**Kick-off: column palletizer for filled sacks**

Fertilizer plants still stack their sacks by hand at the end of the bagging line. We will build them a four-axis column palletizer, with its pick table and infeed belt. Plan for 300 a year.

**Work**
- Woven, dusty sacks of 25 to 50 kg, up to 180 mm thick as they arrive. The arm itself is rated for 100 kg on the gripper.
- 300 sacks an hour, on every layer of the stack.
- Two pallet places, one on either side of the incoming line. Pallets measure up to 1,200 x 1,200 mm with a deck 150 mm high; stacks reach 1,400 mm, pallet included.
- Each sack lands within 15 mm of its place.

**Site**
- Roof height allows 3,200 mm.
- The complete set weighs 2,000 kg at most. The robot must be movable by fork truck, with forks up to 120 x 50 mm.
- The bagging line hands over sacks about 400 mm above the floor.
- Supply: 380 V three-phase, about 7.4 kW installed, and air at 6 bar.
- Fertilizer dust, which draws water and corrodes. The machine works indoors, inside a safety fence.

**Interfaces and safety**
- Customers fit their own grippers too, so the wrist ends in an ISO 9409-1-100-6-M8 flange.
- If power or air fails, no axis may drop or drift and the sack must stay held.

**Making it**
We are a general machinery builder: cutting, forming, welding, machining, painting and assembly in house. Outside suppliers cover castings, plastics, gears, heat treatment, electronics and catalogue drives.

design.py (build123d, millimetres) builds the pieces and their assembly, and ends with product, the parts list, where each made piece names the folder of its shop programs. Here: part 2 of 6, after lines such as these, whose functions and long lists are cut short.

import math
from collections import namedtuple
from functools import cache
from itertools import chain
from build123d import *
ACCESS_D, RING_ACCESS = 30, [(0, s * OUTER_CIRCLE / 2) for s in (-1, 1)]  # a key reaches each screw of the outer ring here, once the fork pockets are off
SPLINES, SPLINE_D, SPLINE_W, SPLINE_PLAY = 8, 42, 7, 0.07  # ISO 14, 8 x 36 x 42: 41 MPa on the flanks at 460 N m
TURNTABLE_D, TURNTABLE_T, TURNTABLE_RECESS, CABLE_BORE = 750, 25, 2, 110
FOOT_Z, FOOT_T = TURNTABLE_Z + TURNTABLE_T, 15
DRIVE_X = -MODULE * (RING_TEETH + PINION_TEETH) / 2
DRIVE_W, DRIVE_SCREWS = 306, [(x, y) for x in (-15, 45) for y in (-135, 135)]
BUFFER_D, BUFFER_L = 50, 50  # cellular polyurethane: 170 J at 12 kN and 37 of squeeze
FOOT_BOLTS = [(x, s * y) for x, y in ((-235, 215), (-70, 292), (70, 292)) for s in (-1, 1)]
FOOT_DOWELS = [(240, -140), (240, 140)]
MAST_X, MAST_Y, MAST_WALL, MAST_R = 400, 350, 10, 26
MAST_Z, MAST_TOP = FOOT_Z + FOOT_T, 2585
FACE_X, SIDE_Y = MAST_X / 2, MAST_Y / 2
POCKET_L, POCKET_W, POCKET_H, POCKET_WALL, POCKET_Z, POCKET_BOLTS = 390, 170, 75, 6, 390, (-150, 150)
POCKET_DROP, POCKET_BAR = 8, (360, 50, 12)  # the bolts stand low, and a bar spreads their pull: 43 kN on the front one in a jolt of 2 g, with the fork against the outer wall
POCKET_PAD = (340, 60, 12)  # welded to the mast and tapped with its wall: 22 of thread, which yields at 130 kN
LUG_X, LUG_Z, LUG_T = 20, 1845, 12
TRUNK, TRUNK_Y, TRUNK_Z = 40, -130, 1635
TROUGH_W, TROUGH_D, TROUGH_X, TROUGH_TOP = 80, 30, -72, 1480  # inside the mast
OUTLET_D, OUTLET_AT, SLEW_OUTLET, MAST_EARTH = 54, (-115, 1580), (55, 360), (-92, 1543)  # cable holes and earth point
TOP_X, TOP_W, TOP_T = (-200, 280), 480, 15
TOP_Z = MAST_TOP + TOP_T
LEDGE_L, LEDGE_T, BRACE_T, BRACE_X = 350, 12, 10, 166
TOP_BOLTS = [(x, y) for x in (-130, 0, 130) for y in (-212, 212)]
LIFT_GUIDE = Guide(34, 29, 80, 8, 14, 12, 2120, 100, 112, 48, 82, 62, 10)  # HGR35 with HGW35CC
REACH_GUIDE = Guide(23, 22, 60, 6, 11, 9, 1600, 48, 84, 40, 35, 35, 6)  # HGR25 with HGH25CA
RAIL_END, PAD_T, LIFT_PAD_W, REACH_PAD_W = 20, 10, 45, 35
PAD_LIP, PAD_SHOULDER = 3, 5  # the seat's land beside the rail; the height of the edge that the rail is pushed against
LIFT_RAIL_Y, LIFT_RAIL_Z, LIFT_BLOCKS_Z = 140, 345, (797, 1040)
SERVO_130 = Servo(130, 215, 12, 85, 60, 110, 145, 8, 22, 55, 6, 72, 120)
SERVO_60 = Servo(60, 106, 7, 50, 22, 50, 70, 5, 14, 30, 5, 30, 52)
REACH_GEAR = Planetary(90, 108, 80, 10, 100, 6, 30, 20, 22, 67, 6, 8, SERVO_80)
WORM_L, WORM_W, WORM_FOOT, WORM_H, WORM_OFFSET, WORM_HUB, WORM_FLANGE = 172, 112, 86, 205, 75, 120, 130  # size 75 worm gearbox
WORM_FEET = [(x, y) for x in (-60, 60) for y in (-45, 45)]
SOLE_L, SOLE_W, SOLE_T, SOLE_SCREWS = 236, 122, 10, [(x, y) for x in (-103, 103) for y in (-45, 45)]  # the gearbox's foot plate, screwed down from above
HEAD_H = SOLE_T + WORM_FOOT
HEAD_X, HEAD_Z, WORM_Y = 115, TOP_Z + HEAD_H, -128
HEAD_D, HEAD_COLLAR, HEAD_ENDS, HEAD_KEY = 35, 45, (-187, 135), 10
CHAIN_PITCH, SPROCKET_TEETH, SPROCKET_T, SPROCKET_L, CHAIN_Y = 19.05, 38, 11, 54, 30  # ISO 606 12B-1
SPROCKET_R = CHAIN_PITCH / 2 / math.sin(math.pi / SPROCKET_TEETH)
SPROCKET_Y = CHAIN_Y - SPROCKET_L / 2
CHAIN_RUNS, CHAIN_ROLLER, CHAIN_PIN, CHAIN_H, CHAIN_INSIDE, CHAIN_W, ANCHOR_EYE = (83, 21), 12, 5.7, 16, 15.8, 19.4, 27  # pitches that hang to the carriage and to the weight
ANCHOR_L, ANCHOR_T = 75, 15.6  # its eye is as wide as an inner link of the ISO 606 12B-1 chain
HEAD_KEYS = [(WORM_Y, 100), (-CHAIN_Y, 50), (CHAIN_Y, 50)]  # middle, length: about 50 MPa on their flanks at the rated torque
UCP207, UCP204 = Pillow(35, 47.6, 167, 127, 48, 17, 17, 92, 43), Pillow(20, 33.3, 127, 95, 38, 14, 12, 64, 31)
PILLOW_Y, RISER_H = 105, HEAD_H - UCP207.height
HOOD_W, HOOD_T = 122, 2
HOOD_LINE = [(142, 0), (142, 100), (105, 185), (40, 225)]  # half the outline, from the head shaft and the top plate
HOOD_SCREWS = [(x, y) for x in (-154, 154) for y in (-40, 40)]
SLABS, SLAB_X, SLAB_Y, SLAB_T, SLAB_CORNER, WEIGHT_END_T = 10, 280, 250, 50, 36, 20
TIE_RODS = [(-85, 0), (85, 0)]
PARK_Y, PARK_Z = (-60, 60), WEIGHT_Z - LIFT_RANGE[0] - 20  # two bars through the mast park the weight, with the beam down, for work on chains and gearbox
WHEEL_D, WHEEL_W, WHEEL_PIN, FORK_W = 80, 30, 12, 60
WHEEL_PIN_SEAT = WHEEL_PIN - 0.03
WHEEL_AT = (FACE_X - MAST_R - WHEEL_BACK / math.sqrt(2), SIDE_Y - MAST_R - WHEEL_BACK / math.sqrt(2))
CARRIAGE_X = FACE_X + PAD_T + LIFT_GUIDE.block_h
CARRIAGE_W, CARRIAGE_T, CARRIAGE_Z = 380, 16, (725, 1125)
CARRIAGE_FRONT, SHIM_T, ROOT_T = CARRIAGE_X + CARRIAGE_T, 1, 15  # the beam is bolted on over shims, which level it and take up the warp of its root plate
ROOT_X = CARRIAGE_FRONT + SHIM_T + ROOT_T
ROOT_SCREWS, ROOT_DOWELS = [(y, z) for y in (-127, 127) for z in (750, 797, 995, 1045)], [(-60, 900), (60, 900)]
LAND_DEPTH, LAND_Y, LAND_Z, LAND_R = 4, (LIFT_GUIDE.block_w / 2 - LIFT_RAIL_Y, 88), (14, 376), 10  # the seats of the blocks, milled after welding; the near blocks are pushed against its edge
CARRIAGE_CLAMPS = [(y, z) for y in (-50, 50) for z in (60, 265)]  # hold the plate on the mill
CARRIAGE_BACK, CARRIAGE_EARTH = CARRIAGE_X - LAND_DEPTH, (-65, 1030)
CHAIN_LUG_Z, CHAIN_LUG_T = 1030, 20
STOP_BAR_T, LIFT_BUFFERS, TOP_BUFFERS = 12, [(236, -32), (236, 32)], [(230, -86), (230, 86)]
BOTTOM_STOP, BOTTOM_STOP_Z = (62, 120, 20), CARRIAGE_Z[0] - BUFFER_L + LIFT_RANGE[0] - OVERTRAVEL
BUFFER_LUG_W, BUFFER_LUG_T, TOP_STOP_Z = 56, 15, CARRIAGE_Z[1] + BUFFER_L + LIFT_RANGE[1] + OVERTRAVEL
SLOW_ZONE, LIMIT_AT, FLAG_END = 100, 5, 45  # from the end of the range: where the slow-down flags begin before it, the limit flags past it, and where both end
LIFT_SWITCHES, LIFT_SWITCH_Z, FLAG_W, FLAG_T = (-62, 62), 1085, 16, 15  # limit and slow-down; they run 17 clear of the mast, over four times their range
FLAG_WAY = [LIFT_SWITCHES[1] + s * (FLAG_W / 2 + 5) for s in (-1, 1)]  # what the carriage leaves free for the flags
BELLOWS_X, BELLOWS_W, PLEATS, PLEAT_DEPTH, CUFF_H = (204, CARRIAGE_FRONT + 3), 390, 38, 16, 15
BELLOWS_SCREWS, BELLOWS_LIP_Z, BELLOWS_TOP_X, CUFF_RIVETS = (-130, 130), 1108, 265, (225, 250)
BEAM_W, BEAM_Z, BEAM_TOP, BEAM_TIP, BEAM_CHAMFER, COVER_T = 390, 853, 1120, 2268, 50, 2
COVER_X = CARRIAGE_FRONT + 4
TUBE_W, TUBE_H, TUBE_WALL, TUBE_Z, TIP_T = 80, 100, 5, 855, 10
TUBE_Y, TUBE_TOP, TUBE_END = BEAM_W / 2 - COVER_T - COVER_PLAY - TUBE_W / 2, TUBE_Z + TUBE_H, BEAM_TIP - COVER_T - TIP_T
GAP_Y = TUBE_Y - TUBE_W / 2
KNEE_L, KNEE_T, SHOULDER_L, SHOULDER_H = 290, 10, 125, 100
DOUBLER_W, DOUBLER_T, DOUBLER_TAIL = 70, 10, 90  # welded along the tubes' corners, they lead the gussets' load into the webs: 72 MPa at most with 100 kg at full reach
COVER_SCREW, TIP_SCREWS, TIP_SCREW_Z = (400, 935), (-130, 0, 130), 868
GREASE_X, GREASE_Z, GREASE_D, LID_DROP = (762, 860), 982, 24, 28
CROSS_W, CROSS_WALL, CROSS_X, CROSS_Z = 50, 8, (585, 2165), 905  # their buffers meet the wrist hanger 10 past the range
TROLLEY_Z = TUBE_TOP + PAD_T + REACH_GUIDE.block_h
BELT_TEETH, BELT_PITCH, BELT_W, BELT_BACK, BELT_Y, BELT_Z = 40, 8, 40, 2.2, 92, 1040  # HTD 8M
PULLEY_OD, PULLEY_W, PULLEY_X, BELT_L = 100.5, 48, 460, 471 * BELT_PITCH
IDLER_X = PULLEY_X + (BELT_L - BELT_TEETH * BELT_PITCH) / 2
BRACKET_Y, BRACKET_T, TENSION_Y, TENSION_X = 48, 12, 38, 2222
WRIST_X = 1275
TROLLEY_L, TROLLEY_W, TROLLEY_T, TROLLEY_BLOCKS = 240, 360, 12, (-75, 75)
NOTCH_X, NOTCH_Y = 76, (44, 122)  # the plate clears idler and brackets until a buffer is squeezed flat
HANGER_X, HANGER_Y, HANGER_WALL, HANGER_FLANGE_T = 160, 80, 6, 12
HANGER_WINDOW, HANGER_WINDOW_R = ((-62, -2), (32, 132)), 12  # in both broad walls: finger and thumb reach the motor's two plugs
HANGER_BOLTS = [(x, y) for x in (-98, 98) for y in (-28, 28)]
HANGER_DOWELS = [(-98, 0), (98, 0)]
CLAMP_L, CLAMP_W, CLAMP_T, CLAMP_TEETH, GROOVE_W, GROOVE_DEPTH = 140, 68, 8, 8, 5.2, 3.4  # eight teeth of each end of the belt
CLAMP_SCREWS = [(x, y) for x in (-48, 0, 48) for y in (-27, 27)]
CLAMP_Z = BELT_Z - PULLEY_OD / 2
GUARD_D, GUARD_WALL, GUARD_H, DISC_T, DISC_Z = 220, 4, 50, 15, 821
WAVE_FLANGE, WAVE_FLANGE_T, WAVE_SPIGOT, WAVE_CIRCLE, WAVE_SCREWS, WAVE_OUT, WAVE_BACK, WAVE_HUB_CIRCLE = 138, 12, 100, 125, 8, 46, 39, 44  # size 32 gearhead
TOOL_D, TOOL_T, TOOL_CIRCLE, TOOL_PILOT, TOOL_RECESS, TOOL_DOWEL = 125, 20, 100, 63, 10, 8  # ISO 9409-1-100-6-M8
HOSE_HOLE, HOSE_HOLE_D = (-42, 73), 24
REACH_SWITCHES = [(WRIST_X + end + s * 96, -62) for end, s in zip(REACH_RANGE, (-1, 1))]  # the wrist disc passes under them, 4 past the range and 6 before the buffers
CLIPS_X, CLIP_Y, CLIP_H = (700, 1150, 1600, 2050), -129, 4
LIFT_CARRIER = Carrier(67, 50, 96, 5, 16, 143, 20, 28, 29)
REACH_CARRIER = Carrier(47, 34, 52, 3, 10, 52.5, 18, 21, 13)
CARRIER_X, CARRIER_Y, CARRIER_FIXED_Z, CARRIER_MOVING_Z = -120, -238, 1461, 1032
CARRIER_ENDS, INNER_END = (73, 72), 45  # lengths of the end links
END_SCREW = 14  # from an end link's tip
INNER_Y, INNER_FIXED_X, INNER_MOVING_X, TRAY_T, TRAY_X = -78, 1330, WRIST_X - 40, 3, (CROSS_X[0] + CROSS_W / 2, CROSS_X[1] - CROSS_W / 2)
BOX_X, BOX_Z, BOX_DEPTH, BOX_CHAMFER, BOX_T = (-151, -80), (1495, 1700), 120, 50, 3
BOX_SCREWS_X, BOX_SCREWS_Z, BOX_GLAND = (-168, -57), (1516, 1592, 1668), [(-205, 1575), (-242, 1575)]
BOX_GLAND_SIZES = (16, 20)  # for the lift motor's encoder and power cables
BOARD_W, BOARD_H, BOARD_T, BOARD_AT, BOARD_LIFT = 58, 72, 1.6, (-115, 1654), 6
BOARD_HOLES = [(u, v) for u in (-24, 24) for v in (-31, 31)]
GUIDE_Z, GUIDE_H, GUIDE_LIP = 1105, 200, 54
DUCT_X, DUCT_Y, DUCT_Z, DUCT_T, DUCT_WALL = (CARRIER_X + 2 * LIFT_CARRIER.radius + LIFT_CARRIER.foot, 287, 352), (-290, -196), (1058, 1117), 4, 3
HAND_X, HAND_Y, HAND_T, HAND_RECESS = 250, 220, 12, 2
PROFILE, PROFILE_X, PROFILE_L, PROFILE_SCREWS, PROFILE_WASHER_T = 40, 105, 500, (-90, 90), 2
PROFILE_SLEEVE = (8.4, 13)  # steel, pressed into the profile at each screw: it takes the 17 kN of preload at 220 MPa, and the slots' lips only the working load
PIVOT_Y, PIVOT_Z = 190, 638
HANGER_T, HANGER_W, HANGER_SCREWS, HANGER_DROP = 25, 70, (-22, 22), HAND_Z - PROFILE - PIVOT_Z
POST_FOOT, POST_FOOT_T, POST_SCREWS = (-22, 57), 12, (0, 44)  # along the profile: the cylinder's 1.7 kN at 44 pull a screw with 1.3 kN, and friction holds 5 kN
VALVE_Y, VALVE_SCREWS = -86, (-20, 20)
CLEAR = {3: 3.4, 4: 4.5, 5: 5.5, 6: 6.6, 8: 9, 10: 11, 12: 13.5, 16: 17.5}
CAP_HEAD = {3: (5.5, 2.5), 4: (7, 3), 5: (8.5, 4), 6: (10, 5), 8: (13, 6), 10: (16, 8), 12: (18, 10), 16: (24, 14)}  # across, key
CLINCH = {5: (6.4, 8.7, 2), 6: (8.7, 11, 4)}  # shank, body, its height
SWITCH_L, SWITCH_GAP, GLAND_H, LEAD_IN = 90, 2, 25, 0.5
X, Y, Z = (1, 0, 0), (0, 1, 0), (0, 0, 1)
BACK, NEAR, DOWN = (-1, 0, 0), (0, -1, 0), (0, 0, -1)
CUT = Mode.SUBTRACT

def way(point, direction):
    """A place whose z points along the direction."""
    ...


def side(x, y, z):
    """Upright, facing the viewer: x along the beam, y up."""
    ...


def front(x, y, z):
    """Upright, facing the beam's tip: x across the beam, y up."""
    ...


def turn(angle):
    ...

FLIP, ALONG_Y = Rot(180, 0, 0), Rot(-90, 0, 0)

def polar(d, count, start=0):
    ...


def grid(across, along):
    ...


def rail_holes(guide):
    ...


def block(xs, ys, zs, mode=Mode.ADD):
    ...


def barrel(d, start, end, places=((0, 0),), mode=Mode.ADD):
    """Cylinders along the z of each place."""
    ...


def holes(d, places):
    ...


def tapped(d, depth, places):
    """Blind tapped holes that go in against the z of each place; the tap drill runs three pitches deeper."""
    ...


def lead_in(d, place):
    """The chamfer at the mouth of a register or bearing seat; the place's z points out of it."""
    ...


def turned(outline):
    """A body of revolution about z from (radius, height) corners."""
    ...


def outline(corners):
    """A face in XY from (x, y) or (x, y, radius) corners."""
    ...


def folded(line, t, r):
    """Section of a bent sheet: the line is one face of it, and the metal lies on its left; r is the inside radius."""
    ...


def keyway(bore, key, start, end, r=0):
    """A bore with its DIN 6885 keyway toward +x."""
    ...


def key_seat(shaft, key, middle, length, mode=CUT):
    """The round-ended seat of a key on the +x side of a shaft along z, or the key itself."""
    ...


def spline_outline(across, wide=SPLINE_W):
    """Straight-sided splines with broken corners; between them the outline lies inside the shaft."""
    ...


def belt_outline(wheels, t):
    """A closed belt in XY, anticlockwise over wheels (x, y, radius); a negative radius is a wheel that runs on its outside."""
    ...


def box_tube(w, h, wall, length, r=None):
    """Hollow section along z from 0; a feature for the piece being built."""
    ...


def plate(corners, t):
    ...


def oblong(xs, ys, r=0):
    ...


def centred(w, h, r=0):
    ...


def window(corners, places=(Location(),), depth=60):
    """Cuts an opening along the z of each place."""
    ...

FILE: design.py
# ================================================================ motors and reducers: output along +z from the mounting face
@cache
def make_servo_case(m):
    half, corner = m.frame / 2, m.circle / 2 / math.sqrt(2) - CAP_HEAD[m.screw][0] / 2 - 1.5
    with BuildPart() as case:
        with BuildSketch():
            Rectangle(m.frame, m.frame)
            with Locations(*grid(2 * corner + half, 2 * corner + half)):
                RectangleRounded(half, half, 0.06 * m.frame, mode=CUT)  # channels to the screws
            with PolarLocations(half, 4):
                with Locations((0, -0.13 * m.frame), (0, 0.13 * m.frame)):
                    Rectangle(0.04 * m.frame, 0.05 * m.frame, mode=CUT)  # cooling grooves
        extrude(amount=-m.length)
        with BuildSketch(Plane.XY.offset(-0.68 * m.length)):  # seam between stator and brake
            Rectangle(m.frame + 2, m.frame + 2)
            Rectangle(m.frame - 2, m.frame - 2, mode=CUT)
        extrude(amount=2, mode=CUT)
        extrude(outline(centred(m.frame, m.frame, 0.06 * m.frame)), m.flange, dir=DOWN)
        barrel(m.spigot, 0, 3)
        back = -m.length - m.cap_l
        turned([(0, -m.length), (m.cap / 2, -m.length), (m.cap / 2, back + 0.15 * m.cap), (0.38 * m.cap, back), (0, back)])  # encoder cap
        barrel(0.24 * m.frame, 0, 0.2 * m.frame, [way(p, Y) for p in servo_plugs(m, 0.8)], Mode.ADD)  # keyed power and encoder plugs
        barrel(CLEAR[m.screw], -m.flange, 3, polar(m.circle, 4, 45), CUT)
        barrel(m.rotor + 1, -20.1 - m.rotor_l, -19.9, mode=CUT)
        barrel(m.shaft + 0.1, -m.length + 5, 3, mode=CUT)
    return case.part


def servo_plugs(m, out=1.2):
    """Power plug, encoder plug."""
    return [(0, out * m.frame / 2, -0.3 * m.length), (0, out * m.frame / 2, -0.8 * m.length)]


@cache
def make_servo_rotor(m):
    with BuildPart() as rotor:
        barrel(m.shaft, -m.length + 6, m.shaft_l)
        barrel(m.rotor, -20 - m.rotor_l, -20)
        key_seat(m.shaft, m.key, m.shaft_l / 2 + 3, m.shaft_l - 12, Mode.ADD)
    return rotor.part


def motor_seat(m, place):
    """The register and tapped holes that take a servo motor; the place's z points into the gear."""
    barrel(m.spigot, 0, 4, [place], CUT)
    barrel(m.screw, 0, 2.2 * m.screw, [place * Pos(*p) for p in polar(m.circle, 4, 45)], CUT)


@cache
def make_planetary_housing(g):
    m = g.motor
    with BuildPart() as housing:
        extrude(outline(centred(g.frame, g.frame, 8)), 22, dir=DOWN)
        barrel(g.frame - 3, -g.length, 0)
        extrude(Pos(0, 0, -g.length) * outline(centred(m.frame, m.frame, 8)), 22, dir=Z)
        with BuildSketch(*[Plane.XY.offset(-share * g.length) for share in (0.3, 0.55)]):  # seams at both ends of the ring gear
            Circle(g.frame / 2)
            Circle(g.frame / 2 - 3, mode=CUT)
        extrude(amount=2, mode=CUT)
        barrel(g.spigot, 0, g.spigot_h)
        barrel(g.thread, -16, 0, polar(g.circle, 4, 45), CUT)
        motor_seat(m, Pos(0, 0, -g.length))
        barrel(g.collar + 0.1, -25, g.spigot_h, mode=CUT)
        barrel(0.7 * g.frame + 0.1, -55.1, -24.9, mode=CUT)
        barrel(2 * m.shaft + 0.1, -g.length + 5.9, -55, mode=CUT)
        barrel(1.6 * m.shaft, -g.length, -55, mode=CUT)
    return housing.part


@cache
def make_planetary_input(g):
    with BuildPart() as sun:
        barrel(2 * g.motor.shaft, -g.length + 6, -55.5)
        keyway(g.motor.shaft, g.motor.key, -g.length, -g.length + g.motor.shaft_l + 2)
    return sun.part


@cache
def make_planetary_output(g):
    with BuildPart() as carrier:
        barrel(0.7 * g.frame, -55, -25)
        barrel(g.collar, -25, g.collar_h)
        barrel(g.shaft, g.collar_h, g.end)
        if g.key:
            key_seat(g.shaft, g.key, (g.collar_h + g.end) / 2, g.end - g.collar_h - 5, Mode.ADD)
        else:
            extrude(Pos(0, 0, g.collar_h) * outline(spline_outline(SPLINE_D - 0.5, SPLINE_W - SPLINE_PLAY)), g.end - g.collar_h, dir=Z)
        barrel(g.end_thread, g.end - 24, g.end, mode=CUT)
    return carrier.part


WORM_INPUT = Pos(-WORM_FLANGE, 0, WORM_OFFSET) * Location(Plane(origin=(0, 0, 0), x_dir=NEAR, z_dir=X))


def make_worm_housing():
    """Stands as fitted, about the middle of its output."""
    half, wide, top = WORM_L / 2, WORM_W / 2, WORM_H - WORM_FOOT
    with BuildPart() as housing:
        extrude(Plane.XZ * outline(oblong((-half, half), (-WORM_FOOT, top), 6)), wide, both=True)
        for s in (-1, 1):
            face = way((0, s * wide, 0), (0, s, 0))
            window(oblong((9 - half, half - 9), (24 - WORM_FOOT, top - 9), 8), [side(0, s * wide, 0)], 16)
            barrel(136, -17, 0, [face])
            barrel(78, -6, 0, [face], CUT)
            with Locations(side(0, s * (wide - 10), 0)):
                with PolarLocations(82, 4, 45):
                    Box(40, 5, 14)  # ribs
            window(centred(18, 20, 4), [face * turn(45 * k) * Pos(54, 0) for k in range(8)], 4)  # pockets between the flange's bosses
            barrel(14, -17, -6, [way((35, s * wide, top - 28), (0, s, 0))])  # oil plug
            barrel(8, -14, 0, [face * Pos(*p) for p in polar(112, 8, 22.5)], CUT)
        window(oblong((12 - wide, wide - 12), (12 - WORM_FOOT, 28), 6), [front(half, 0, 0)], 8)
        block((half - 8, half - 7), (-30, 30), (-45, 5))  # type plate
        barrel(76, -4, 4, [way((half, 0, WORM_OFFSET), X)])  # worm bearing cap
        barrel(58, 1, 4, [way((half, 0, WORM_OFFSET), X)], CUT)
        barrel(10, -8, 0, [way((half, y, WORM_OFFSET + z), X) for y, z in grid(90, 66)] + [Pos(*p, top) for p in WORM_FEET], CUT)  # holes for other ways of mounting
        barrel(96, 0, WORM_FLANGE - half + 5, [WORM_INPUT])
        extrude(WORM_INPUT * outline(centred(SERVO_130.frame, SERVO_130.frame, 8)), 20, dir=X)
        motor_seat(SERVO_130, WORM_INPUT)
        barrel(44.1, 5.9, 200.1, [WORM_INPUT], CUT)
        barrel(36, 0, 10, [WORM_INPUT], CUT)
        barrel(106.1, -16.1, 16.1, [side(0, 0, 0)], CUT)
        barrel(50.1, -wide, wide, [side(0, 0, 0)], CUT)
        barrel(10, -WORM_FOOT, 18 - WORM_FOOT, WORM_FEET, CUT)
    return housing.part


def make_worm():
    with BuildPart() as worm:
        barrel(44, 6, 200)
        keyway(SERVO_130.shaft, SERVO_130.key, 0, SERVO_130.shaft_l + 2)
    return worm.part


def make_worm_wheel():
    with BuildPart() as wheel:
        barrel(105, -16, 16)
        barrel(50, -WORM_HUB / 2, WORM_HUB / 2)
        keyway(HEAD_D, HEAD_KEY, -WORM_HUB / 2, WORM_HUB / 2)
    return wheel.part


def make_wave_housing():  # circular spline, crossed roller bearing and seal
    with BuildPart() as housing:
        barrel(WAVE_FLANGE, 0, WAVE_FLANGE_T)
        barrel(113, 0, WAVE_OUT - 2)
        barrel(WAVE_SPIGOT, -12, 0)
        extrude(outline(centred(64, 64, 5)), WAVE_BACK, dir=DOWN)
        barrel(CLEAR[6], 0, WAVE_FLANGE_T, polar(WAVE_CIRCLE, WAVE_SCREWS, 22.5), CUT)
        motor_seat(SERVO_60, Pos(0, 0, -WAVE_BACK))
        barrel(82.1, -6, WAVE_OUT, mode=CUT)
        barrel(96.1, 25.9, 36.1, mode=CUT)
        barrel(30, -WAVE_BACK, 0, mode=CUT)
    return housing.part


def make_wave_generator():
    with BuildPart() as generator:
        barrel(28, 6 - WAVE_BACK, 0)
        barrel(79, -5, 10)
        keyway(SERVO_60.shaft, SERVO_60.key, -WAVE_BACK, SERVO_60.shaft_l + 2 - WAVE_BACK)
    return generator.part


def make_flexspline():  # with the output hub
    with BuildPart() as cup:
        turned([(40, -5), (41, -5), (41, 26), (48, 26), (48, 36), (41, 36), (41, WAVE_OUT), (0, WAVE_OUT), (0, 26), (40, 26)])
        barrel(8, WAVE_OUT - 14, WAVE_OUT, polar(WAVE_HUB_CIRCLE, 6), CUT)
        barrel(20, WAVE_OUT, WAVE_OUT + 5)
    return cup.part


# ================================================================ mast
def make_mast_foot():
    with BuildPart() as foot:
        barrel(TURNTABLE_D, 0, FOOT_T)
        window(oblong((-TURNTABLE_D, DRIVE_X + 74), (-DRIVE_W / 2 - 6, DRIVE_W / 2 + 6), 10))
        window(oblong((-160, 160), (-163, 163), 20))
        holes(CLEAR[16], FOOT_BOLTS)
        holes(20, FOOT_DOWELS)
        holes(ACCESS_D, RING_ACCESS)
    return foot.part


BOX_SCREWS = [(x, z) for x in BOX_SCREWS_X for z in BOX_SCREWS_Z]
GUIDE_SCREWS = [(BOX_SCREWS_X[0], GUIDE_Z + v) for v in (-70, 70)]
BOARD_SCREWS = [(BOARD_AT[0] + u, BOARD_AT[1] + v) for u, v in BOARD_HOLES]


def make_mast():
    wall = lambda points, s=-1: [way((x, s * SIDE_Y, z - MAST_Z), (0, s, 0)) for x, z in points]
    with BuildPart() as mast:
        box_tube(MAST_X, MAST_Y, MAST_WALL, MAST_TOP - MAST_Z, MAST_R)
        barrel(OUTLET_D, -12, 0, wall([OUTLET_AT]) + [way((-FACE_X, SLEW_OUTLET[0], SLEW_OUTLET[1] - MAST_Z), BACK)], CUT)
        barrel(16, -12, 0, [p for s in (-1, 1) for p in wall([(x, POCKET_Z - POCKET_DROP) for x in POCKET_BOLTS], s)], CUT)
        barrel(ACCESS_D, -12, 0, [way((s * FACE_X, y, PARK_Z - MAST_Z), (s, 0, 0)) for s in (-1, 1) for y in PARK_Y], CUT)
        barrel(6, -12, 0, wall([*BOX_SCREWS, *GUIDE_SCREWS, MAST_EARTH]), CUT)
        barrel(3, -12, 0, wall(BOARD_SCREWS), CUT)
    return mast.part


@cache
def make_rail_pad(guide, w):
    """Its datum edge lies toward +y."""
    near = -guide.w / 2 - PAD_LIP
    with BuildPart() as pad:
        plate(oblong((0, guide.length), (near, near + w)), PAD_T)
        block((0, guide.length), (guide.w / 2, near + w), (PAD_T, PAD_T + PAD_SHOULDER))
        holes(guide.screw, [(x, 0) for x in rail_holes(guide)])
    return pad.part


def rail_section(guide, gap=0):
    w, h, waist = guide.w / 2 + gap, guide.h + gap, 0.12 * guide.w
    half = [(w, 0), (w, 0.28 * guide.h + gap), (w - waist, 0.42 * guide.h + gap), (w - waist, 0.6 * guide.h - gap), (w, 0.74 * guide.h - gap), (w, h - 2), (w - 2, h)]
    return Plane.YZ * outline(half + [(-y, z) for y, z in half[::-1]])


@cache
def make_rail(guide):
    with BuildPart() as rail:
        extrude(rail_section(guide), guide.length, dir=X)
        holes(guide.screw + 1, [(x, 0) for x in rail_holes(guide)])
        barrel(guide.bore, guide.h - guide.sink, guide.h, [(x, 0) for x in rail_holes(guide)], CUT)
    return rail.part


@cache
def make_guide_block(guide):
    """Stands on the rail's foot."""
    body, steel, low = min(guide.block_w, 2.06 * guide.w) / 2, 0.36 * guide.block_l, 0.15 * guide.block_h
    with BuildPart() as runner:
        block((-guide.block_l / 2, guide.block_l / 2), (1 - body, body - 1), (low, guide.block_h - 1))  # end caps with wipers
        block((-steel, steel), (-body, body), (low, guide.block_h))
        block((-steel, steel), (-guide.block_w / 2, guide.block_w / 2), (guide.block_h - 18, guide.block_h))
        extrude(rail_section(guide, 0.03), guide.block_l, both=True, mode=CUT)
        barrel(guide.thread, guide.block_h - 1.6 * guide.thread, guide.block_h, grid(guide.along, guide.across), CUT)
    return runner.part


def make_top_ledge():
    with BuildPart() as ledge:
        plate([(-LEDGE_L / 2, SIDE_Y), (LEDGE_L / 2, SIDE_Y), (LEDGE_L / 2, TOP_W / 2, 4), (-LEDGE_L / 2, TOP_W / 2, 4)], LEDGE_T)
        holes(CLEAR[12], [p for p in TOP_BOLTS if p[1] > 0])
    return ledge.part


def make_ledge_brace():
    with BuildPart() as brace:
        plate([(0, 0), (0, -42), (6, -42), (58, -5), (58, 0)], BRACE_T)
    return brace.part


def make_lifting_lug():
    with BuildPart() as lug:
        plate([(0, -42), (66, -14, 22), (66, 42, 28), (0, 42)], LUG_T)
        holes(26, [(36, 12)])
    return lug.part


@cache
def make_name_plate(w, h):
    with BuildPart() as part:
        plate(centred(w, h, 4), 1)
    return part.part


def make_cable_trunk():
    with BuildPart() as trunk:
        box_tube(TRUNK, TRUNK, 2, TOP_Z - TRUNK_Z)
    return trunk.part


def make_trunk_bush():  # rubber, 0.6 larger than the tube's bore
    with BuildPart() as bush:
        extrude(outline(centred(TRUNK - 3.4, TRUNK - 3.4, 2.3)), 12, dir=Z)
        extrude(outline(centred(TRUNK, TRUNK, 4)), 2, dir=DOWN)
        window(centred(TRUNK - 9, TRUNK - 9, 2))
    return bush.part


def make_cable_trough():
    with BuildPart() as trough:
        box_tube(TROUGH_W, TROUGH_D, 2, TROUGH_TOP - POCKET_Z)
    return trough.part


def make_limit_flag():
    with BuildPart() as flag:
        plate(oblong((-FLAG_W / 2, FLAG_W / 2), (LIMIT_AT, FLAG_END), 2), FLAG_T)
    return flag.part


def make_slow_down_flag():
    with BuildPart() as flag:
        plate(oblong((-FLAG_W / 2, FLAG_W / 2), (-SLOW_ZONE, FLAG_END), 2), FLAG_T)
    return flag.part


def make_top_stop():
    """Hangs from the top plate, so that the guide blocks come off their rails once the head is off."""
    with BuildPart() as stop:
        barrel(BUFFER_D, 0, MAST_TOP - TOP_STOP_Z)
        tapped(8, 12, [FLIP])
    return stop.part


def make_bottom_stop():
    out, wide, t = BOTTOM_STOP
    with BuildPart() as stop:
        plate([(0, -wide / 2), (out, -wide / 2, 20), (out, wide / 2, 20), (0, wide / 2)], t)
    return stop.part


def make_fork_pocket():
    with BuildPart() as pocket:
        box_tube(POCKET_W, POCKET_H, POCKET_WALL, POCKET_L)
        barrel(CLEAR[16], -10, 0, [way((POCKET_W / 2, -POCKET_DROP, POCKET_L / 2 + x), X) for x in POCKET_BOLTS], CUT)
    return pocket.part


def make_pocket_bar():
    with BuildPart() as bar:
        plate(centred(*POCKET_BAR[:2], 3), POCKET_BAR[2])
        holes(CLEAR[16], [(x, -POCKET_DROP) for x in POCKET_BOLTS])
    return bar.part


def make_pocket_pad():
    with BuildPart() as pad:
        plate(centred(*POCKET_PAD[:2], 6), POCKET_PAD[2])
        holes(16, [(x, -POCKET_DROP) for x in POCKET_BOLTS])
    return pad.part


# ================================================================ lift head
PILLOW_BOLTS = [(s * UCP207.bolts / 2, 0) for s in (-1, 1)]


def make_top_plate():
    with BuildPart() as top:
        plate(oblong(TOP_X, (-TOP_W / 2, TOP_W / 2), 4), TOP_T)
        window(centred(264, 100, 10), [Pos(HEAD_X, 0)])
        holes(CLEAR[12], TOP_BOLTS)
        holes(12, [(HEAD_X + x, PILLOW_Y) for x, _ in PILLOW_BOLTS])
        holes(6, [(HEAD_X + x, y) for x, y in HOOD_SCREWS])
        holes(CLEAR[5], [(BELLOWS_TOP_X, y) for y in BELLOWS_SCREWS])
        holes(10, [(HEAD_X + x, WORM_Y + y) for x, y in SOLE_SCREWS])
    return top.part


def make_gearbox_sole():
    with BuildPart() as sole:
        plate(centred(SOLE_L, SOLE_W, 4), SOLE_T)
        holes(12, SOLE_SCREWS)  # with play, to set the gearbox in line with the bearing
        with Locations(*[way((*p, 0), DOWN) for p in WORM_FEET]):
            CounterSinkHole(CLEAR[10] / 2, 11.2, counter_sink_angle=90)
    return sole.part


HEAD_SHAFT = [(HEAD_D, HEAD_ENDS[0], -SPROCKET_Y), (HEAD_COLLAR, -SPROCKET_Y, SPROCKET_Y), (HEAD_D, SPROCKET_Y, HEAD_ENDS[1])]


def stepped(steps, lead=1):
    """Outline of a shaft from (diameter, from, to) steps, with a lead-in on each end and shoulder."""
    corners = []
    for before, (d, a, b), after in zip([(0,)] + steps[:-1], steps, steps[1:] + [(0,)]):
        corners += [(d / 2 - lead, a), (d / 2, a + lead)] if d - before[0] > 4 * lead else [(d / 2, a + 2 * lead * (0 < d - before[0] < lead))]
        corners += [(d / 2, b - lead), (d / 2 - lead, b)] if d - after[0] > 4 * lead else [(d / 2, b - 2 * lead * (0 < d - after[0] < lead))]
    return [(0, steps[0][1]), *corners, (0, steps[-1][2])]


def make_head_shaft():
    with BuildPart() as shaft:
        turned(stepped(HEAD_SHAFT))
        for middle, length in HEAD_KEYS:
            key_seat(HEAD_D, HEAD_KEY, middle, length)
        tapped(12, 24, [way((0, 0, HEAD_ENDS[0]), DOWN), Pos(0, 0, HEAD_ENDS[1])])
    return shaft.part


SPROCKET_GRUB = way((0, 0, SPROCKET_L - 10), BACK)


@cache
def make_sprocket():
    seat, flank = CHAIN_ROLLER / 2 + 0.1, math.radians(25)
    with BuildPart() as sprocket:
        with BuildSketch(Plane.XY.offset((SPROCKET_L - SPROCKET_T) / 2)):
            Circle(SPROCKET_R + 5)
            with PolarLocations(SPROCKET_R, SPROCKET_TEETH):
                add(outline([(-seat / math.sin(flank), 0, seat), *[(6, s * (6 + seat / math.sin(flank)) * math.tan(flank)) for s in (-1, 1)]]), mode=CUT)
        extrude(amount=SPROCKET_T)
        barrel(70, 0, SPROCKET_L)
        keyway(HEAD_D, HEAD_KEY, 0, SPROCKET_L)
        barrel(8, 0, 40, [SPROCKET_GRUB], CUT)
    return sprocket.part


@cache
def make_connecting_link():
    """Its lower pin goes through an anchor's eye, its upper one through the hoist chain's last link."""
    with BuildPart() as link:
        with BuildSketch(Plane.XY.offset(CHAIN_INSIDE / 2), Plane.XY.offset(-CHAIN_W / 2)):
            with Locations((0, CHAIN_PITCH / 2)):
                SlotCenterToCenter(CHAIN_PITCH, CHAIN_H, rotation=90)
        extrude(amount=(CHAIN_W - CHAIN_INSIDE) / 2)
        barrel(CHAIN_PIN, -CHAIN_W / 2 - 1.5, CHAIN_W / 2 + 1.5, [(0, 0), (0, CHAIN_PITCH)])
    return link.part


@cache
def make_pillow_block(p):
    """The shaft runs along z, the foot lies toward -y."""
    with BuildPart() as housing:
        block((-p.length / 2, p.length / 2), (-p.height, p.foot - p.height), (-p.width / 2, p.width / 2))
        block((-0.42 * p.housing, 0.42 * p.housing), (-p.height, 0), (-0.24 * p.width, 0.24 * p.width))
        barrel(p.housing, -0.25 * p.width, 0.25 * p.width)
        barrel(p.hole, -p.height, 0, [way((s * p.bolts / 2, 0, 0), Y) for s in (-1, 1)], CUT)
        holes(1.45 * p.bore + 0.1, [(0, 0)])
        barrel(1.8 * p.bore + 0.1, -5.05, 5.05, mode=CUT)
    return housing.part


def grub_seat(p):
    """On the shaft, under the set screw of a bearing insert."""
    return way((0, 0, p.ring / 2 - 3), BACK)


@cache
def make_bearing_insert(p):
    with BuildPart() as insert:
        barrel(1.45 * p.bore, -p.ring / 2, p.ring / 2)
        barrel(1.8 * p.bore, -5, 5)
        holes(p.bore, [(0, 0)])
        barrel(5, 0, p.bore, [grub_seat(p)], CUT)
    return insert.part


def make_bearing_riser():
    with BuildPart() as riser:
        plate(centred(170, 50), RISER_H)
        holes(CLEAR[12], PILLOW_BOLTS)
    return riser.part


def make_hood_band():
    half = [(164, 0), *HOOD_LINE]
    line = [(x, y + HOOD_T * (y == 0)) for x, y in half]
    with BuildPart() as band:
        extrude(folded(line + [(-x, y) for x, y in line[::-1]], HOOD_T, HOOD_T), HOOD_W / 2 - HOOD_T, both=True)
        barrel(CLEAR[6], -1, 5, [way((x, 0, z), Y) for x, z in HOOD_SCREWS], CUT)
    return band.part


def make_hood_cheek():
    right = [(24, 0), HOOD_LINE[0], *[(*p, 4) for p in HOOD_LINE[1:]]]
    with BuildPart() as cheek:
        plate(right + [(-x, *rest) for x, *rest in right[::-1]] + [(-24, HEAD_H + 24, 24), (24, HEAD_H + 24, 24)], HOOD_T)
    return cheek.part


@cache
def make_chain_anchor():
    with BuildPart() as anchor:
        extrude(Plane.XZ * outline([(-9, 0), (9, 0), (9, 36, 8), (-9, 36, 8)]), ANCHOR_T / 2, both=True)
        barrel(12, -ANCHOR_L, 0)
        holes(CHAIN_PIN + 0.1, [side(0, 0, ANCHOR_EYE)])
    return anchor.part


# ================================================================ counterweight
def slab_corners():
    x, y, c = SLAB_X / 2, SLAB_Y / 2, SLAB_CORNER
    return [(x, y - c), (x - c, y), (c - x, y), (-x, y - c), (-x, c - y), (c - x, -y), (x - c, -y), (x, c - y)]


def make_weight_slab():
    with BuildPart() as slab:
        plate(slab_corners(), SLAB_T)
        holes(19, TIE_RODS)
    return slab.part


FORKS = [turn(a) * Pos(*WHEEL_AT) * turn(45) for a in (0, 180)]


def make_weight_end():
    with BuildPart() as end:
        plate(slab_corners(), WEIGHT_END_T)
        for fork in FORKS:
            extrude(fork * outline(oblong((-80, 11), (-FORK_W / 2, FORK_W / 2), 3)), WEIGHT_END_T, dir=Z)
            window(oblong((-WHEEL_D / 2 - 3, 20), (-WHEEL_W / 2 - 0.5, WHEEL_W / 2 + 0.5), 3), [fork])
            barrel(WHEEL_PIN_SEAT, -FORK_W / 2, FORK_W / 2, [fork * side(0, 0, WEIGHT_END_T / 2)], CUT)
        holes(CLEAR[16], TIE_RODS)
        holes(12, [(0, -CHAIN_Y), (0, CHAIN_Y)])
    return end.part


@cache
def make_guide_wheel():
    with BuildPart() as wheel:
        revolve(Plane.XZ * outline([(WHEEL_PIN / 2 + 0.1, -WHEEL_W / 2), (WHEEL_D / 2, -WHEEL_W / 2, WHEEL_W / 2), (WHEEL_D / 2, WHEEL_W / 2, WHEEL_W / 2), (WHEEL_PIN / 2 + 0.1, WHEEL_W / 2)]), Axis.Z)
    return wheel.part


# ================================================================ carriage and beam
CARRIAGE_SCREWS = [(s * LIFT_RAIL_Y + u, z + v) for s in (-1, 1) for z in LIFT_BLOCKS_Z for u, v in grid(LIFT_GUIDE.across, LIFT_GUIDE.along)]

def make_carriage_plate():
    low = CARRIAGE_Z[0]
    with BuildPart() as carriage:
        plate(oblong((-CARRIAGE_W / 2 - 2, CARRIAGE_W / 2 + 2), (0, CARRIAGE_Z[1] - low), 3), LAND_DEPTH + CARRIAGE_T)
        for edge in LAND_Y:
            window(oblong(sorted((edge, math.copysign(CARRIAGE_W, edge))), LAND_Z, LAND_R), depth=LAND_DEPTH)
        holes(CLEAR[8], CARRIAGE_CLAMPS)
        holes(CLEAR[10], [(y, z - low) for y, z in CARRIAGE_SCREWS])
        holes(12, [(y, z - low) for y, z in ROOT_SCREWS + ROOT_DOWELS])
        holes(12, [(y, LIFT_SWITCH_Z - low) for y in LIFT_SWITCHES])
        holes(5, [(y, BELLOWS_LIP_Z - low) for y in BELLOWS_SCREWS])
    return carriage.part


def make_root_plate():
    """It leaves the heads of the blocks' screws and the limit switches free."""
    low, wide = CARRIAGE_Z[0], CARRIAGE_W / 2 + 2
    under, over, top = TUBE_Z - DOUBLER_T - 4 - low, TUBE_TOP + DOUBLER_T + 10 - low, BELLOWS_LIP_Z - 18 - low
    right = [(170, 0, 3), (170, under, 3), (wide, under, 3), (wide, over, 3), (170, over, 3), (170, top, 3), (112, top, 3), (112, top - 32, 3)]
    with BuildPart() as root:
        plate(right + [(-y, *rest) for y, *rest in right[::-1]], ROOT_T)
        holes(18, [(y, z - low) for y, z in CARRIAGE_SCREWS if abs(y) < LIFT_RAIL_Y and z - low < top - 32])
        holes(CLEAR[12], [(y, z - low) for y, z in ROOT_SCREWS])
        holes(12, [(y, z - low) for y, z in ROOT_DOWELS])
        holes(6, [(CARRIAGE_EARTH[0], CARRIAGE_EARTH[1] - low)])
    return root.part


@cache
def make_doubler(gusset):
    """Its tail tapers, so that the load leaves it gradually."""
    w, end = DOUBLER_W / 2, gusset + DOUBLER_TAIL
    with BuildPart() as doubler:
        plate([(0, -w), (end - 55, -w, 30), (end, -14, 8), (end, 14, 8), (end - 55, w, 30), (0, w)], DOUBLER_T)
    return doubler.part


def make_stop_bar():
    with BuildPart() as bar:
        half = [(0, CARRIAGE_W / 2), (-34, CARRIAGE_W / 2), (-34, FLAG_WAY[0], 3), (-48, FLAG_WAY[0], 3)]  # set back for the flags
        plate(half + [(x, -y, *r) for x, y, *r in half[::-1]], STOP_BAR_T)
        window(oblong((-60, -12), (-23, 23), 3), [Pos(0, s * LIFT_RAIL_Y) for s in (-1, 1)])
        holes(8, [(x - CARRIAGE_BACK, y) for x, y in LIFT_BUFFERS])
    return bar.part


def make_chain_lug():
    w = FLAG_WAY[0]
    with BuildPart() as lug:
        plate([(0, -w), (0, w), (-48, w, 10), (-48, -w, 10)], CHAIN_LUG_T)
        holes(13, [(HEAD_X + SPROCKET_R - CARRIAGE_BACK, s * CHAIN_Y) for s in (-1, 1)])
    return lug.part


def make_buffer_lug():
    """Meets a top buffer; its inner corner is set back for the flags."""
    inner, outer = (TOP_BUFFERS[1][1] + s * BUFFER_LUG_W / 2 for s in (-1, 1))
    with BuildPart() as lug:
        plate([(0, inner), (0, outer), (-48, outer, 10), (-48, FLAG_WAY[1], 3), (-34, FLAG_WAY[1], 3), (-34, inner, 3)], BUFFER_LUG_T)
    return lug.part


def make_beam_tube():
    """Lies along z. Both walls are tapped for the cover, so that left and right are one piece."""
    with BuildPart() as tube:
        box_tube(TUBE_W, TUBE_H, TUBE_WALL, TUBE_END - ROOT_X)
        holes(5, [way((0, COVER_SCREW[1] - TUBE_Z - TUBE_H / 2, COVER_SCREW[0] - ROOT_X), X)])
    return tube.part


def make_cross_member():
    with BuildPart() as tube:
        box_tube(CROSS_W, TUBE_H, CROSS_WALL, 2 * GAP_Y)
        barrel(8, -2 * CROSS_WALL, 0, [way((CROSS_W / 2, 0, GAP_Y), X)], CUT)
    return tube.part


def make_knee():
    low = CARRIAGE_Z[0] + DOUBLER_T - TUBE_Z
    with BuildPart() as knee:
        plate([(0, 0), (0, low), (10, low), (KNEE_L, -5), (KNEE_L, 0)], KNEE_T)
        holes(10, [(105, -50)])
    return knee.part


def make_shoulder_gusset():
    with BuildPart() as gusset:
        plate([(0, 0), (SHOULDER_L, 0), (SHOULDER_L, 8), (10, SHOULDER_H), (0, SHOULDER_H)], KNEE_T)
    return gusset.part


def make_tip_plate():
    with BuildPart() as tip:
        plate(oblong((-TUBE_Y - TUBE_W / 2 + 1, TUBE_Y + TUBE_W / 2 - 1), (0, TUBE_H + 10), 3), TIP_T)
        holes(5, [(y, TIP_SCREW_Z - TUBE_Z) for y in TIP_SCREWS])
    return tip.part


def make_motor_bracket():
    low, end = TUBE_TOP - BELT_Z, CROSS_X[0] + 10 - PULLEY_X
    with BuildPart() as bracket:
        plate([(ROOT_X - PULLEY_X, low), (end, low), (end, low + 25), (55, 58, 10), (-60, 58, 10), (ROOT_X - PULLEY_X, 10)], BRACKET_T)
        holes(REACH_GEAR.spigot + 0.06, [(0, 0)])
        lead_in(REACH_GEAR.spigot + 0.06, Pos(0, 0, BRACKET_T))
        holes(CLEAR[6], polar(REACH_GEAR.circle, 4, 45))
    return bracket.part


def make_idler_bracket():
    low, end = TUBE_TOP - BELT_Z, TUBE_END - IDLER_X
    with BuildPart() as bracket:
        plate([(-50, low), (end, low), (end, 10), (end - 25, 30), (-33, 30, 10), (-33, low + 25, 10), (-50, low + 8)], BRACKET_T)  # set back for the trolley's overrun
        window(centred(41, 17, 8.5))
    return bracket.part


def make_tension_lug():
    with BuildPart() as lug:
        plate([(0, -14), (0, 14), (-22, 14, 4), (-22, -14, 4)], 8)
        holes(CLEAR[8], [(TENSION_Y - BRACKET_Y, 0)])
    return lug.part


def make_tension_block():
    with BuildPart() as nut_block:
        plate(oblong((-15, 30), (-15, 15)), 2 * (BRACKET_Y - TENSION_Y))
        holes(16, [(0, 0)])
        tapped(8, 15, [way((30, 0, BRACKET_Y - TENSION_Y), X)])
    return nut_block.part


def make_beam_cover():
    """From its root and the beam's underside."""
    w, high, long = BEAM_W / 2, BEAM_TOP - BEAM_Z, BEAM_TIP - COVER_T - COVER_X
    at = lambda x, z: side(x - COVER_X, 0, z - BEAM_Z)
    with BuildPart() as cover:
        extrude(Plane.YZ * folded([(w, 0), (w, high), (-w, high), (-w, 0)], COVER_T, COVER_T), long, dir=X)
        window([(long - BEAM_CHAMFER, high + 5), (long - BEAM_CHAMFER, high - 4), (long, high - 4 - BEAM_CHAMFER, COVER_T), (long, high / 2), (long + 5, high / 2), (long + 5, high + 5)], [side(0, 0, 0)], BEAM_W)
        holes(GREASE_D, [at(x, GREASE_Z) for x in GREASE_X])
        holes(CLEAR[5], [at(x, GREASE_Z + LID_DROP) for x in GREASE_X])
        holes(CLEAR[5], [at(*COVER_SCREW)])
        window(oblong((-10, DUCT_X[2] - 12 - COVER_X), (DUCT_Z[0] + 6 - BEAM_Z, DUCT_Z[1] - 12 - BEAM_Z), 4), [side(0, -w, 0)], 10)  # cable way
    return cover.part


def make_beam_cap():
    """From the cover's end and the beam's underside."""
    knee = BEAM_TOP - BEAM_Z - 4 - BEAM_CHAMFER
    with BuildPart() as cap:
        extrude(Plane.XZ * folded([(-BEAM_CHAMFER, knee + BEAM_CHAMFER), (0, knee), (0, 0)], COVER_T, COVER_T), BEAM_W / 2, both=True)
        holes(CLEAR[5], [way((0, y, TIP_SCREW_Z - BEAM_Z), X) for y in TIP_SCREWS])
    return cap.part


def make_grease_lid():
    with BuildPart() as lid:
        with BuildSketch():
            with BuildLine():
                a = math.asin((17 - 8) / LID_DROP)
                c, s = math.cos(a), math.sin(a)
                small, large = (8 * c, 8 * s), (17 * c, 17 * s - LID_DROP)
                ThreePointArc(small, (0, 8), (-small[0], small[1]))
                Line((-small[0], small[1]), (-large[0], large[1]))
                ThreePointArc((-large[0], large[1]), (0, -17 - LID_DROP), large)
                Line(large, small)
            make_face()
            Circle(CLEAR[5] / 2, mode=CUT)
        extrude(amount=COVER_T)
    return lid.part


def make_bellows():
    """From the carriage's top edge: a U of pleats between two stiff cuffs."""
    high = MAST_TOP - CARRIAGE_Z[1]

    def fold(inset, wall, z):
        x, y = BELLOWS_X[1] - inset, BELLOWS_W / 2 - inset
        half = [(BELLOWS_X[0], y - wall), (BELLOWS_X[0], y), (x, y)]
        return Wire.make_polygon([(u, v, z) for u, v in half + [(u, -v) for u, v in half[::-1]] + [(x - wall, wall - y), (x - wall, y - wall)]])

    with BuildPart() as bellows:
        add(Solid.make_loft([fold(PLEAT_DEPTH * (k % 2), 1.5, CUFF_H + (high - 2 * CUFF_H) * k / 2 / PLEATS) for k in range(2 * PLEATS + 1)], ruled=True))
        for z in (0, high - CUFF_H):
            extrude(Face(fold(0, 18, z)), CUFF_H, dir=Z)
        barrel(7, -1, 2, [way((x, s * BELLOWS_W / 2, high - CUFF_H / 2), (0, s, 0)) for x in CUFF_RIVETS for s in (-1, 1)])
        block((CARRIAGE_FRONT, BELLOWS_X[1]), (BELLOWS_SCREWS[0] - 15, BELLOWS_SCREWS[1] + 15), (-28, 0))
        barrel(CLEAR[5], 0, 5, [way((CARRIAGE_FRONT, y, BELLOWS_LIP_Z - CARRIAGE_Z[1]), X) for y in BELLOWS_SCREWS], CUT)
        barrel(5, high - 12, high, [(BELLOWS_TOP_X, y) for y in BELLOWS_SCREWS], CUT)
    return bellows.part


# ================================================================ trolley and wrist
def make_pulley(idler=False):
    with BuildPart() as pulley:
        with BuildSketch(Plane.XY.offset(-BELT_W / 2 - 1)):
            Circle(PULLEY_OD / 2)
            with PolarLocations(PULLEY_OD / 2 - 0.9, BELT_TEETH):
                Circle(2.6, mode=CUT)
        extrude(amount=BELT_W + 2)
        barrel(110, BELT_W / 2 + 1, PULLEY_W / 2, [Location(), FLIP])
        if idler:
            holes(26.1, [(0, 0)])
            barrel(40.1, -15.05, 15.05, mode=CUT)
        else:
            keyway(REACH_GEAR.shaft, REACH_GEAR.key, -PULLEY_W / 2, PULLEY_W / 2)
    return pulley.part


def make_idler_sleeve():  # with the inner rings of two bearings
    with BuildPart() as sleeve:
        barrel(44, BRACKET_Y + BRACKET_T - BELT_Y, -PULLEY_W / 2 - 2)  # its foot bridges the slot
        barrel(26, -PULLEY_W / 2 - 2, PULLEY_W / 2 + 2)
        barrel(40, -15, 15)
        holes(16.2, [(0, 0)])
    return sleeve.part


def make_reach_belt():  # its two ends butt in the clamp; that seam and its teeth are left off
    with BuildPart() as belt:
        extrude(belt_outline([(0, 0, PULLEY_OD / 2), (IDLER_X - PULLEY_X, 0, PULLEY_OD / 2)], BELT_BACK), BELT_W / 2, both=True)
    return belt.part


TROLLEY_SCREWS = [(x + u, s * TUBE_Y + v) for x in TROLLEY_BLOCKS for s in (-1, 1) for u, v in grid(REACH_GUIDE.along, REACH_GUIDE.across)]
INNER_SCREWS = [(END_SCREW - INNER_END, INNER_Y + s * REACH_CARRIER.screws) for s in (-1, 1)]


def make_trolley_plate():
    with BuildPart() as part:
        plate(centred(TROLLEY_L, TROLLEY_W, 6), TROLLEY_T)
        window(centred(130, 56, 10))
        for s in (-1, 1):
            window(oblong(sorted((s * NOTCH_X, s * TROLLEY_L)), NOTCH_Y, 6))
        holes(CLEAR[8], HANGER_BOLTS)
        holes(8, HANGER_DOWELS)
        holes(CLEAR[6], TROLLEY_SCREWS + [(x, BELT_Y + y) for x, y in CLAMP_SCREWS])
        holes(5, [(INNER_MOVING_X - WRIST_X + x, y) for x, y in INNER_SCREWS])
    return part.part


def make_wrist_hanger():
    with BuildPart() as hanger:
        box_tube(HANGER_X, HANGER_Y, HANGER_WALL, TROLLEY_Z - HANGER_FLANGE_T - DISC_Z - DISC_T)
        window(oblong(*HANGER_WINDOW, HANGER_WINDOW_R), [side(0, 0, 0)])
    return hanger.part


def make_hanger_flange():
    with BuildPart() as flange:
        plate(centred(224, 88, 6), HANGER_FLANGE_T)
        window(centred(130, 56, 10))
        holes(8, HANGER_BOLTS + HANGER_DOWELS)
    return flange.part


def make_wrist_guard():
    with BuildPart() as guard:
        turned(oblong((GUARD_D / 2 - GUARD_WALL, GUARD_D / 2), (0, GUARD_H)))
    return guard.part


def make_wrist_disc():
    with BuildPart() as disc:
        barrel(GUARD_D - 2 * GUARD_WALL - 0.4, 0, DISC_T)
        holes(WAVE_SPIGOT + 0.06, [(0, 0)])
        lead_in(WAVE_SPIGOT + 0.06, FLIP)
        holes(6, polar(WAVE_CIRCLE, WAVE_SCREWS, 22.5))
        holes(HOSE_HOLE_D, [HOSE_HOLE])
    return disc.part


def make_clamp_jaw():
    """Lies on the belt's toothed side."""
    with BuildPart() as jaw:
        plate(centred(CLAMP_L, CLAMP_W), TROLLEY_Z - CLAMP_Z)
        with GridLocations(BELT_PITCH, 0, 2 * CLAMP_TEETH + 1, 1):
            block((-GROOVE_W / 2, GROOVE_W / 2), (-CLAMP_W / 2, CLAMP_W / 2), (0, GROOVE_DEPTH), CUT)
        holes(CLEAR[6], CLAMP_SCREWS)
    return jaw.part


def make_clamp_plate():
    with BuildPart() as part:
        plate(centred(CLAMP_L, CLAMP_W, 3), CLAMP_T)
        holes(6, CLAMP_SCREWS)
    return part.part


TOOL_PIN = polar(TOOL_CIRCLE, 1)
TOOL_FLANGE = [(10.03, TOOL_T), (TOOL_D / 2 - 1, TOOL_T), (TOOL_D / 2, TOOL_T - 1), (TOOL_D / 2, 0.5), (TOOL_D / 2 - 0.5, 0), (TOOL_PILOT / 2 + 0.5, 0), (TOOL_PILOT / 2, 0.5), (TOOL_PILOT / 2, TOOL_RECESS), (10.03, TOOL_RECESS)]


def make_tool_flange():  # ISO 9409-1-100-6-M8
    with BuildPart() as flange:
        turned(TOOL_FLANGE)
        holes(CLEAR[8], polar(WAVE_HUB_CIRCLE, 6))
        holes(8, polar(TOOL_CIRCLE, 6, 30) + TOOL_PIN)
    return flange.part


# ================================================================ cable chains and their fittings
def cheeks(c, corners, inner):
    """A pair of link cheeks from an outline along (x) and across (y) the chain."""
    start, end = (c.width / 2 - 2 * c.cheek, c.width / 2 - c.cheek - 0.15) if inner else (c.width / 2 - c.cheek + 0.15, c.width / 2)
    for z in (start, -end):
        extrude(Pos(0, 0, z) * outline(corners), end - start, dir=Z)


def link_middle(c, start, end):
    for s in (-1, 1):
        block((start, end), (-c.height / 2, c.height / 2), (s * (c.width / 2 - 2 * c.cheek), s * c.width / 2))


def link_fork(c, end):
    """The outer cheeks about x = 0."""
    h = c.height / 2
    cheeks(c, [(end, -h), (end, h), (-h, h, h), (-h, -h, 0.8 * h)], False)
    holes(c.pin + 0.3, [(0, 0)])


def link_tongue(c, start, at):
    """The inner cheeks about x = at, which hold the pins."""
    h = c.height / 2
    cheeks(c, [(start, -h), (at + h, -h, h), (at + h, h, h), (start, h)], True)
    holes(c.pin - 0.06, [(at, 0)])


@cache
def make_carrier_link(c):
    h = c.height / 2
    with BuildPart() as link:
        link_middle(c, h + 1.5, c.pitch - h - 1.5)
        link_fork(c, h + 2)
        link_tongue(c, c.pitch - h - 2, c.pitch)
        for s in (-1, 1):
            block((h + 1.5, c.pitch - h - 1.5), (s * (h - c.cheek), s * h), (-c.width / 2, c.width / 2))  # cross bars
    return link.part


@cache
def make_carrier_end(c, length, moving):
    """An end link about its pin, with two feet on the outside of the bend."""
    h, s = c.height / 2, 1 if moving else -1
    with BuildPart() as end:
        link_middle(c, s * (h + 1.5), s * length)
        link_fork(c, h + 2) if moving else link_tongue(c, -h - 2, 0)
        for v in (-1, 1):
            block((s * max(length - 2 * END_SCREW, h + 1.5), s * length), (-c.foot, 5 - c.foot), (v * (c.screws - 6), v * c.width / 2))
            block((s * (h + 1.5), s * (h + 1.5 + 2 * c.cheek)), (v * (h - c.cheek), v * h), (-c.width / 2, c.width / 2))  # cross bars
        holes(CLEAR[5], [way((s * (length - END_SCREW), 0, v * c.screws), Y) for v in (-1, 1)])
    return end.part


def make_carrier_pin(c):
    r = c.pin / 2
    with BuildPart() as pin:
        turned([(0, -2 * c.cheek), (r, -2 * c.cheek), (r, 0.2), (r + 2, 0.2), (r + 1, 1.5), (0, 1.5)])
    return pin.part


def make_box_hanger():
    """The junction box's rear wall, which carries the cable chain. From the mast's side, z up from the box's lower edge."""
    high, x = BOX_Z[1] - BOX_Z[0], BOX_X[0]
    with BuildPart() as hanger:
        extrude(folded([(x - 30, -BOX_T), (x, -BOX_T), (x, -BOX_DEPTH)], BOX_T, BOX_T), high, dir=Z)
        window([(-BOX_DEPTH - 1, high - BOX_CHAMFER - 1), (BOX_CHAMFER + 1 - BOX_DEPTH, high + 1), (-BOX_DEPTH - 1, high + 1)], [front(x, 0, 0)], 10)
        barrel(CLEAR[6], -5, 5, [side(BOX_SCREWS_X[0], 0, z - BOX_Z[0]) for z in BOX_SCREWS_Z], CUT)
        holes(CLINCH[5][0], [way((x, CARRIER_Y + SIDE_Y + s * LIFT_CARRIER.screws, CARRIER_FIXED_Z + CARRIER_ENDS[0] - END_SCREW - BOX_Z[0]), X) for s in (-1, 1)])
        for d, (y, z) in zip(BOX_GLAND_SIZES, BOX_GLAND):
            barrel(d + 0.5, -5, 5, [way((x, y + SIDE_Y, z - BOX_Z[0]), X)], CUT)
    return hanger.part


def make_box_side():
    high, x = BOX_Z[1] - BOX_Z[0], BOX_X[1]
    with BuildPart() as wall:
        extrude(folded([(x + 42, 0), (x - BOX_T, 0), (x - BOX_T, -BOX_DEPTH)], BOX_T, BOX_T), high, dir=Z)
        window([(-BOX_DEPTH - 1, high - BOX_CHAMFER - 1), (BOX_CHAMFER + 1 - BOX_DEPTH, high + 1), (-BOX_DEPTH - 1, high + 1)], [front(x, 0, 0)], 10)
        barrel(CLEAR[6], -5, 5, [side(BOX_SCREWS_X[1], 0, z - BOX_Z[0]) for z in BOX_SCREWS_Z], CUT)
    return wall.part


def make_box_band():
    high = BOX_Z[1] - BOX_Z[0]
    with BuildPart() as band:
        line = [(0, high), (BOX_CHAMFER - BOX_DEPTH, high), (-BOX_DEPTH, high - BOX_CHAMFER), (-BOX_DEPTH, 0)]
        extrude(folded(line, BOX_T, BOX_T), BOX_X[1] - BOX_X[0] - 2 * BOX_T - 0.5, dir=Z)
    return band.part


@cache
def make_gland(d):
    r = d / 2
    with BuildPart() as gland:
        with BuildSketch():
            RegularPolygon(0.6 * d, 6, major_radius=False)
        extrude(amount=3.5)
        turned([(0, -0.75 * d), (r, -0.75 * d), (r, 0), (r - 0.4, 0), (r - 0.4, 5.5), (r + 2.6, 5.5), (r + 2.6, 19), (r - 0.4, GLAND_H), (0, GLAND_H)])
        holes(d - 4, [(0, 0)])
    return gland.part


def make_terminal_board():
    with BuildPart() as board:
        plate(centred(BOARD_W, BOARD_H), BOARD_T)
        holes(3.2, BOARD_HOLES)
    return board.part


def make_chain_guide():
    x = BOX_X[0]
    with BuildPart() as guide:
        extrude(folded([(x + GUIDE_LIP, BOX_T - BOX_DEPTH), (x + BOX_T, BOX_T - BOX_DEPTH), (x + BOX_T, 0), (x - 30, 0)], BOX_T, BOX_T), GUIDE_H / 2, both=True)
        window(polar(24, 4), [side(x + GUIDE_LIP, -BOX_DEPTH, s * GUIDE_H / 2) for s in (-1, 1)], 10)
        barrel(CLEAR[6], -5, 5, [side(u, 0, z - GUIDE_Z) for u, z in GUIDE_SCREWS], CUT)
    return guide.part


def make_duct_plate():
    (x0, x1, x2), (y0, y1) = DUCT_X, DUCT_Y
    with BuildPart() as part:
        plate([(x0, y0, 6), (x1, y0, 6), (x2, y1), (CARRIAGE_FRONT, y1), (CARRIAGE_FRONT, -CARRIAGE_W / 2 - 2), (CARRIAGE_X, -CARRIAGE_W / 2 - 2), (CARRIAGE_X, y1), (x0, y1)], DUCT_T)
    return part.part


def make_duct_wall():
    (x0, x1, x2), (y0, y1), low = DUCT_X, DUCT_Y, DUCT_Z[0] + DUCT_T
    with BuildPart() as wall:
        extrude(folded([(x0, y1), (x0, y0), (x1, y0), (x2 - 0.03 * (x2 - x1), y1 - 0.03 * (y1 - y0))], DUCT_WALL, DUCT_WALL), DUCT_Z[1] - DUCT_T - low, dir=Z)
        window(centred(40, 37, 4), [front(x0, CARRIER_Y, (DUCT_Z[1] - DUCT_T - low) / 2)], 10)
        barrel(CLINCH[5][0], -5, 5, [way((x0, CARRIER_Y + s * LIFT_CARRIER.screws, CARRIER_MOVING_Z + CARRIER_ENDS[1] - END_SCREW - low), X) for s in (-1, 1)], CUT)
    return wall.part


def make_chain_tray():
    with BuildPart() as tray:
        extrude(Plane.YZ * folded([(-GAP_Y, 40), (-GAP_Y, 0), (-48, 0)], TRAY_T, TRAY_T), TRAY_X[1] - TRAY_X[0], dir=X)
        holes(CLINCH[5][0], [(INNER_FIXED_X + x - TRAY_X[0], y) for x, y in INNER_SCREWS])
        holes(12.5, [(x - TRAY_X[0], y) for x, y in REACH_SWITCHES])
    return tray.part


def make_cable_clip():
    with BuildPart() as clip:
        plate(centred(20, 14, 2), 1.5)
        block((-4, 4), (-4, 4), (0, 2 * CLIP_H))
        holes(4, [way((0, 0, CLIP_H), X)])
    return clip.part


# ================================================================ gripper
def make_gripper_plate():
    with BuildPart() as part:
        plate(centred(HAND_X, HAND_Y, 8), HAND_T)
        barrel(TOOL_D + 0.1, HAND_T - HAND_RECESS, HAND_T, mode=CUT)
        lead_in(TOOL_D + 0.1, Pos(0, 0, HAND_T))
        holes(CLEAR[8], polar(TOOL_CIRCLE, 6, 30))
        holes(8, TOOL_PIN + [(s * PROFILE_X, y) for s in (-1, 1) for y in PROFILE_SCREWS])
        holes(4, [(x, VALVE_Y) for x in VALVE_SCREWS])
        holes(HOSE_HOLE_D, [HOSE_HOLE])
    return part.part


def profile_outline():
    """40 x 40 with four slots of 8."""
    h = PROFILE / 2
    one = [(h, -h + 1.5), (h, -4), (h - 4, -4), (h - 4, -10), (h - 7, -10), (h - 12, -5), (h - 12, 5), (h - 7, 10), (h - 4, 10), (h - 4, 4), (h, 4), (h, h - 1.5)]
    return [p for k in range(4) for p in [((x, y), (-y, x), (-x, -y), (y, -x))[k] for x, y in one]]


def make_gripper_profile():
    """Lies along z, about its middle."""
    with BuildPart() as profile:
        extrude(outline(profile_outline()), PROFILE_L / 2, both=True)
        holes(PROFILE_SLEEVE[1], [way((0, 0, z), Y) for z in [*PROFILE_SCREWS, *[s * PIVOT_Y + v for s in (-1, 1) for v in HANGER_SCREWS]]])
        holes(PROFILE_SLEEVE[1], [way((0, 0, PIVOT_Y + v), X) for v in POST_SCREWS])
    return profile.part


def make_profile_sleeve():
    bore, r = PROFILE_SLEEVE[0] / 2, (PROFILE_SLEEVE[1] + 0.03) / 2
    with BuildPart() as sleeve:
        turned([(bore, 0), (r - 0.2, 0), (r, 1), (r, PROFILE - 1), (r - 0.2, PROFILE), (bore, PROFILE)])
    return sleeve.part
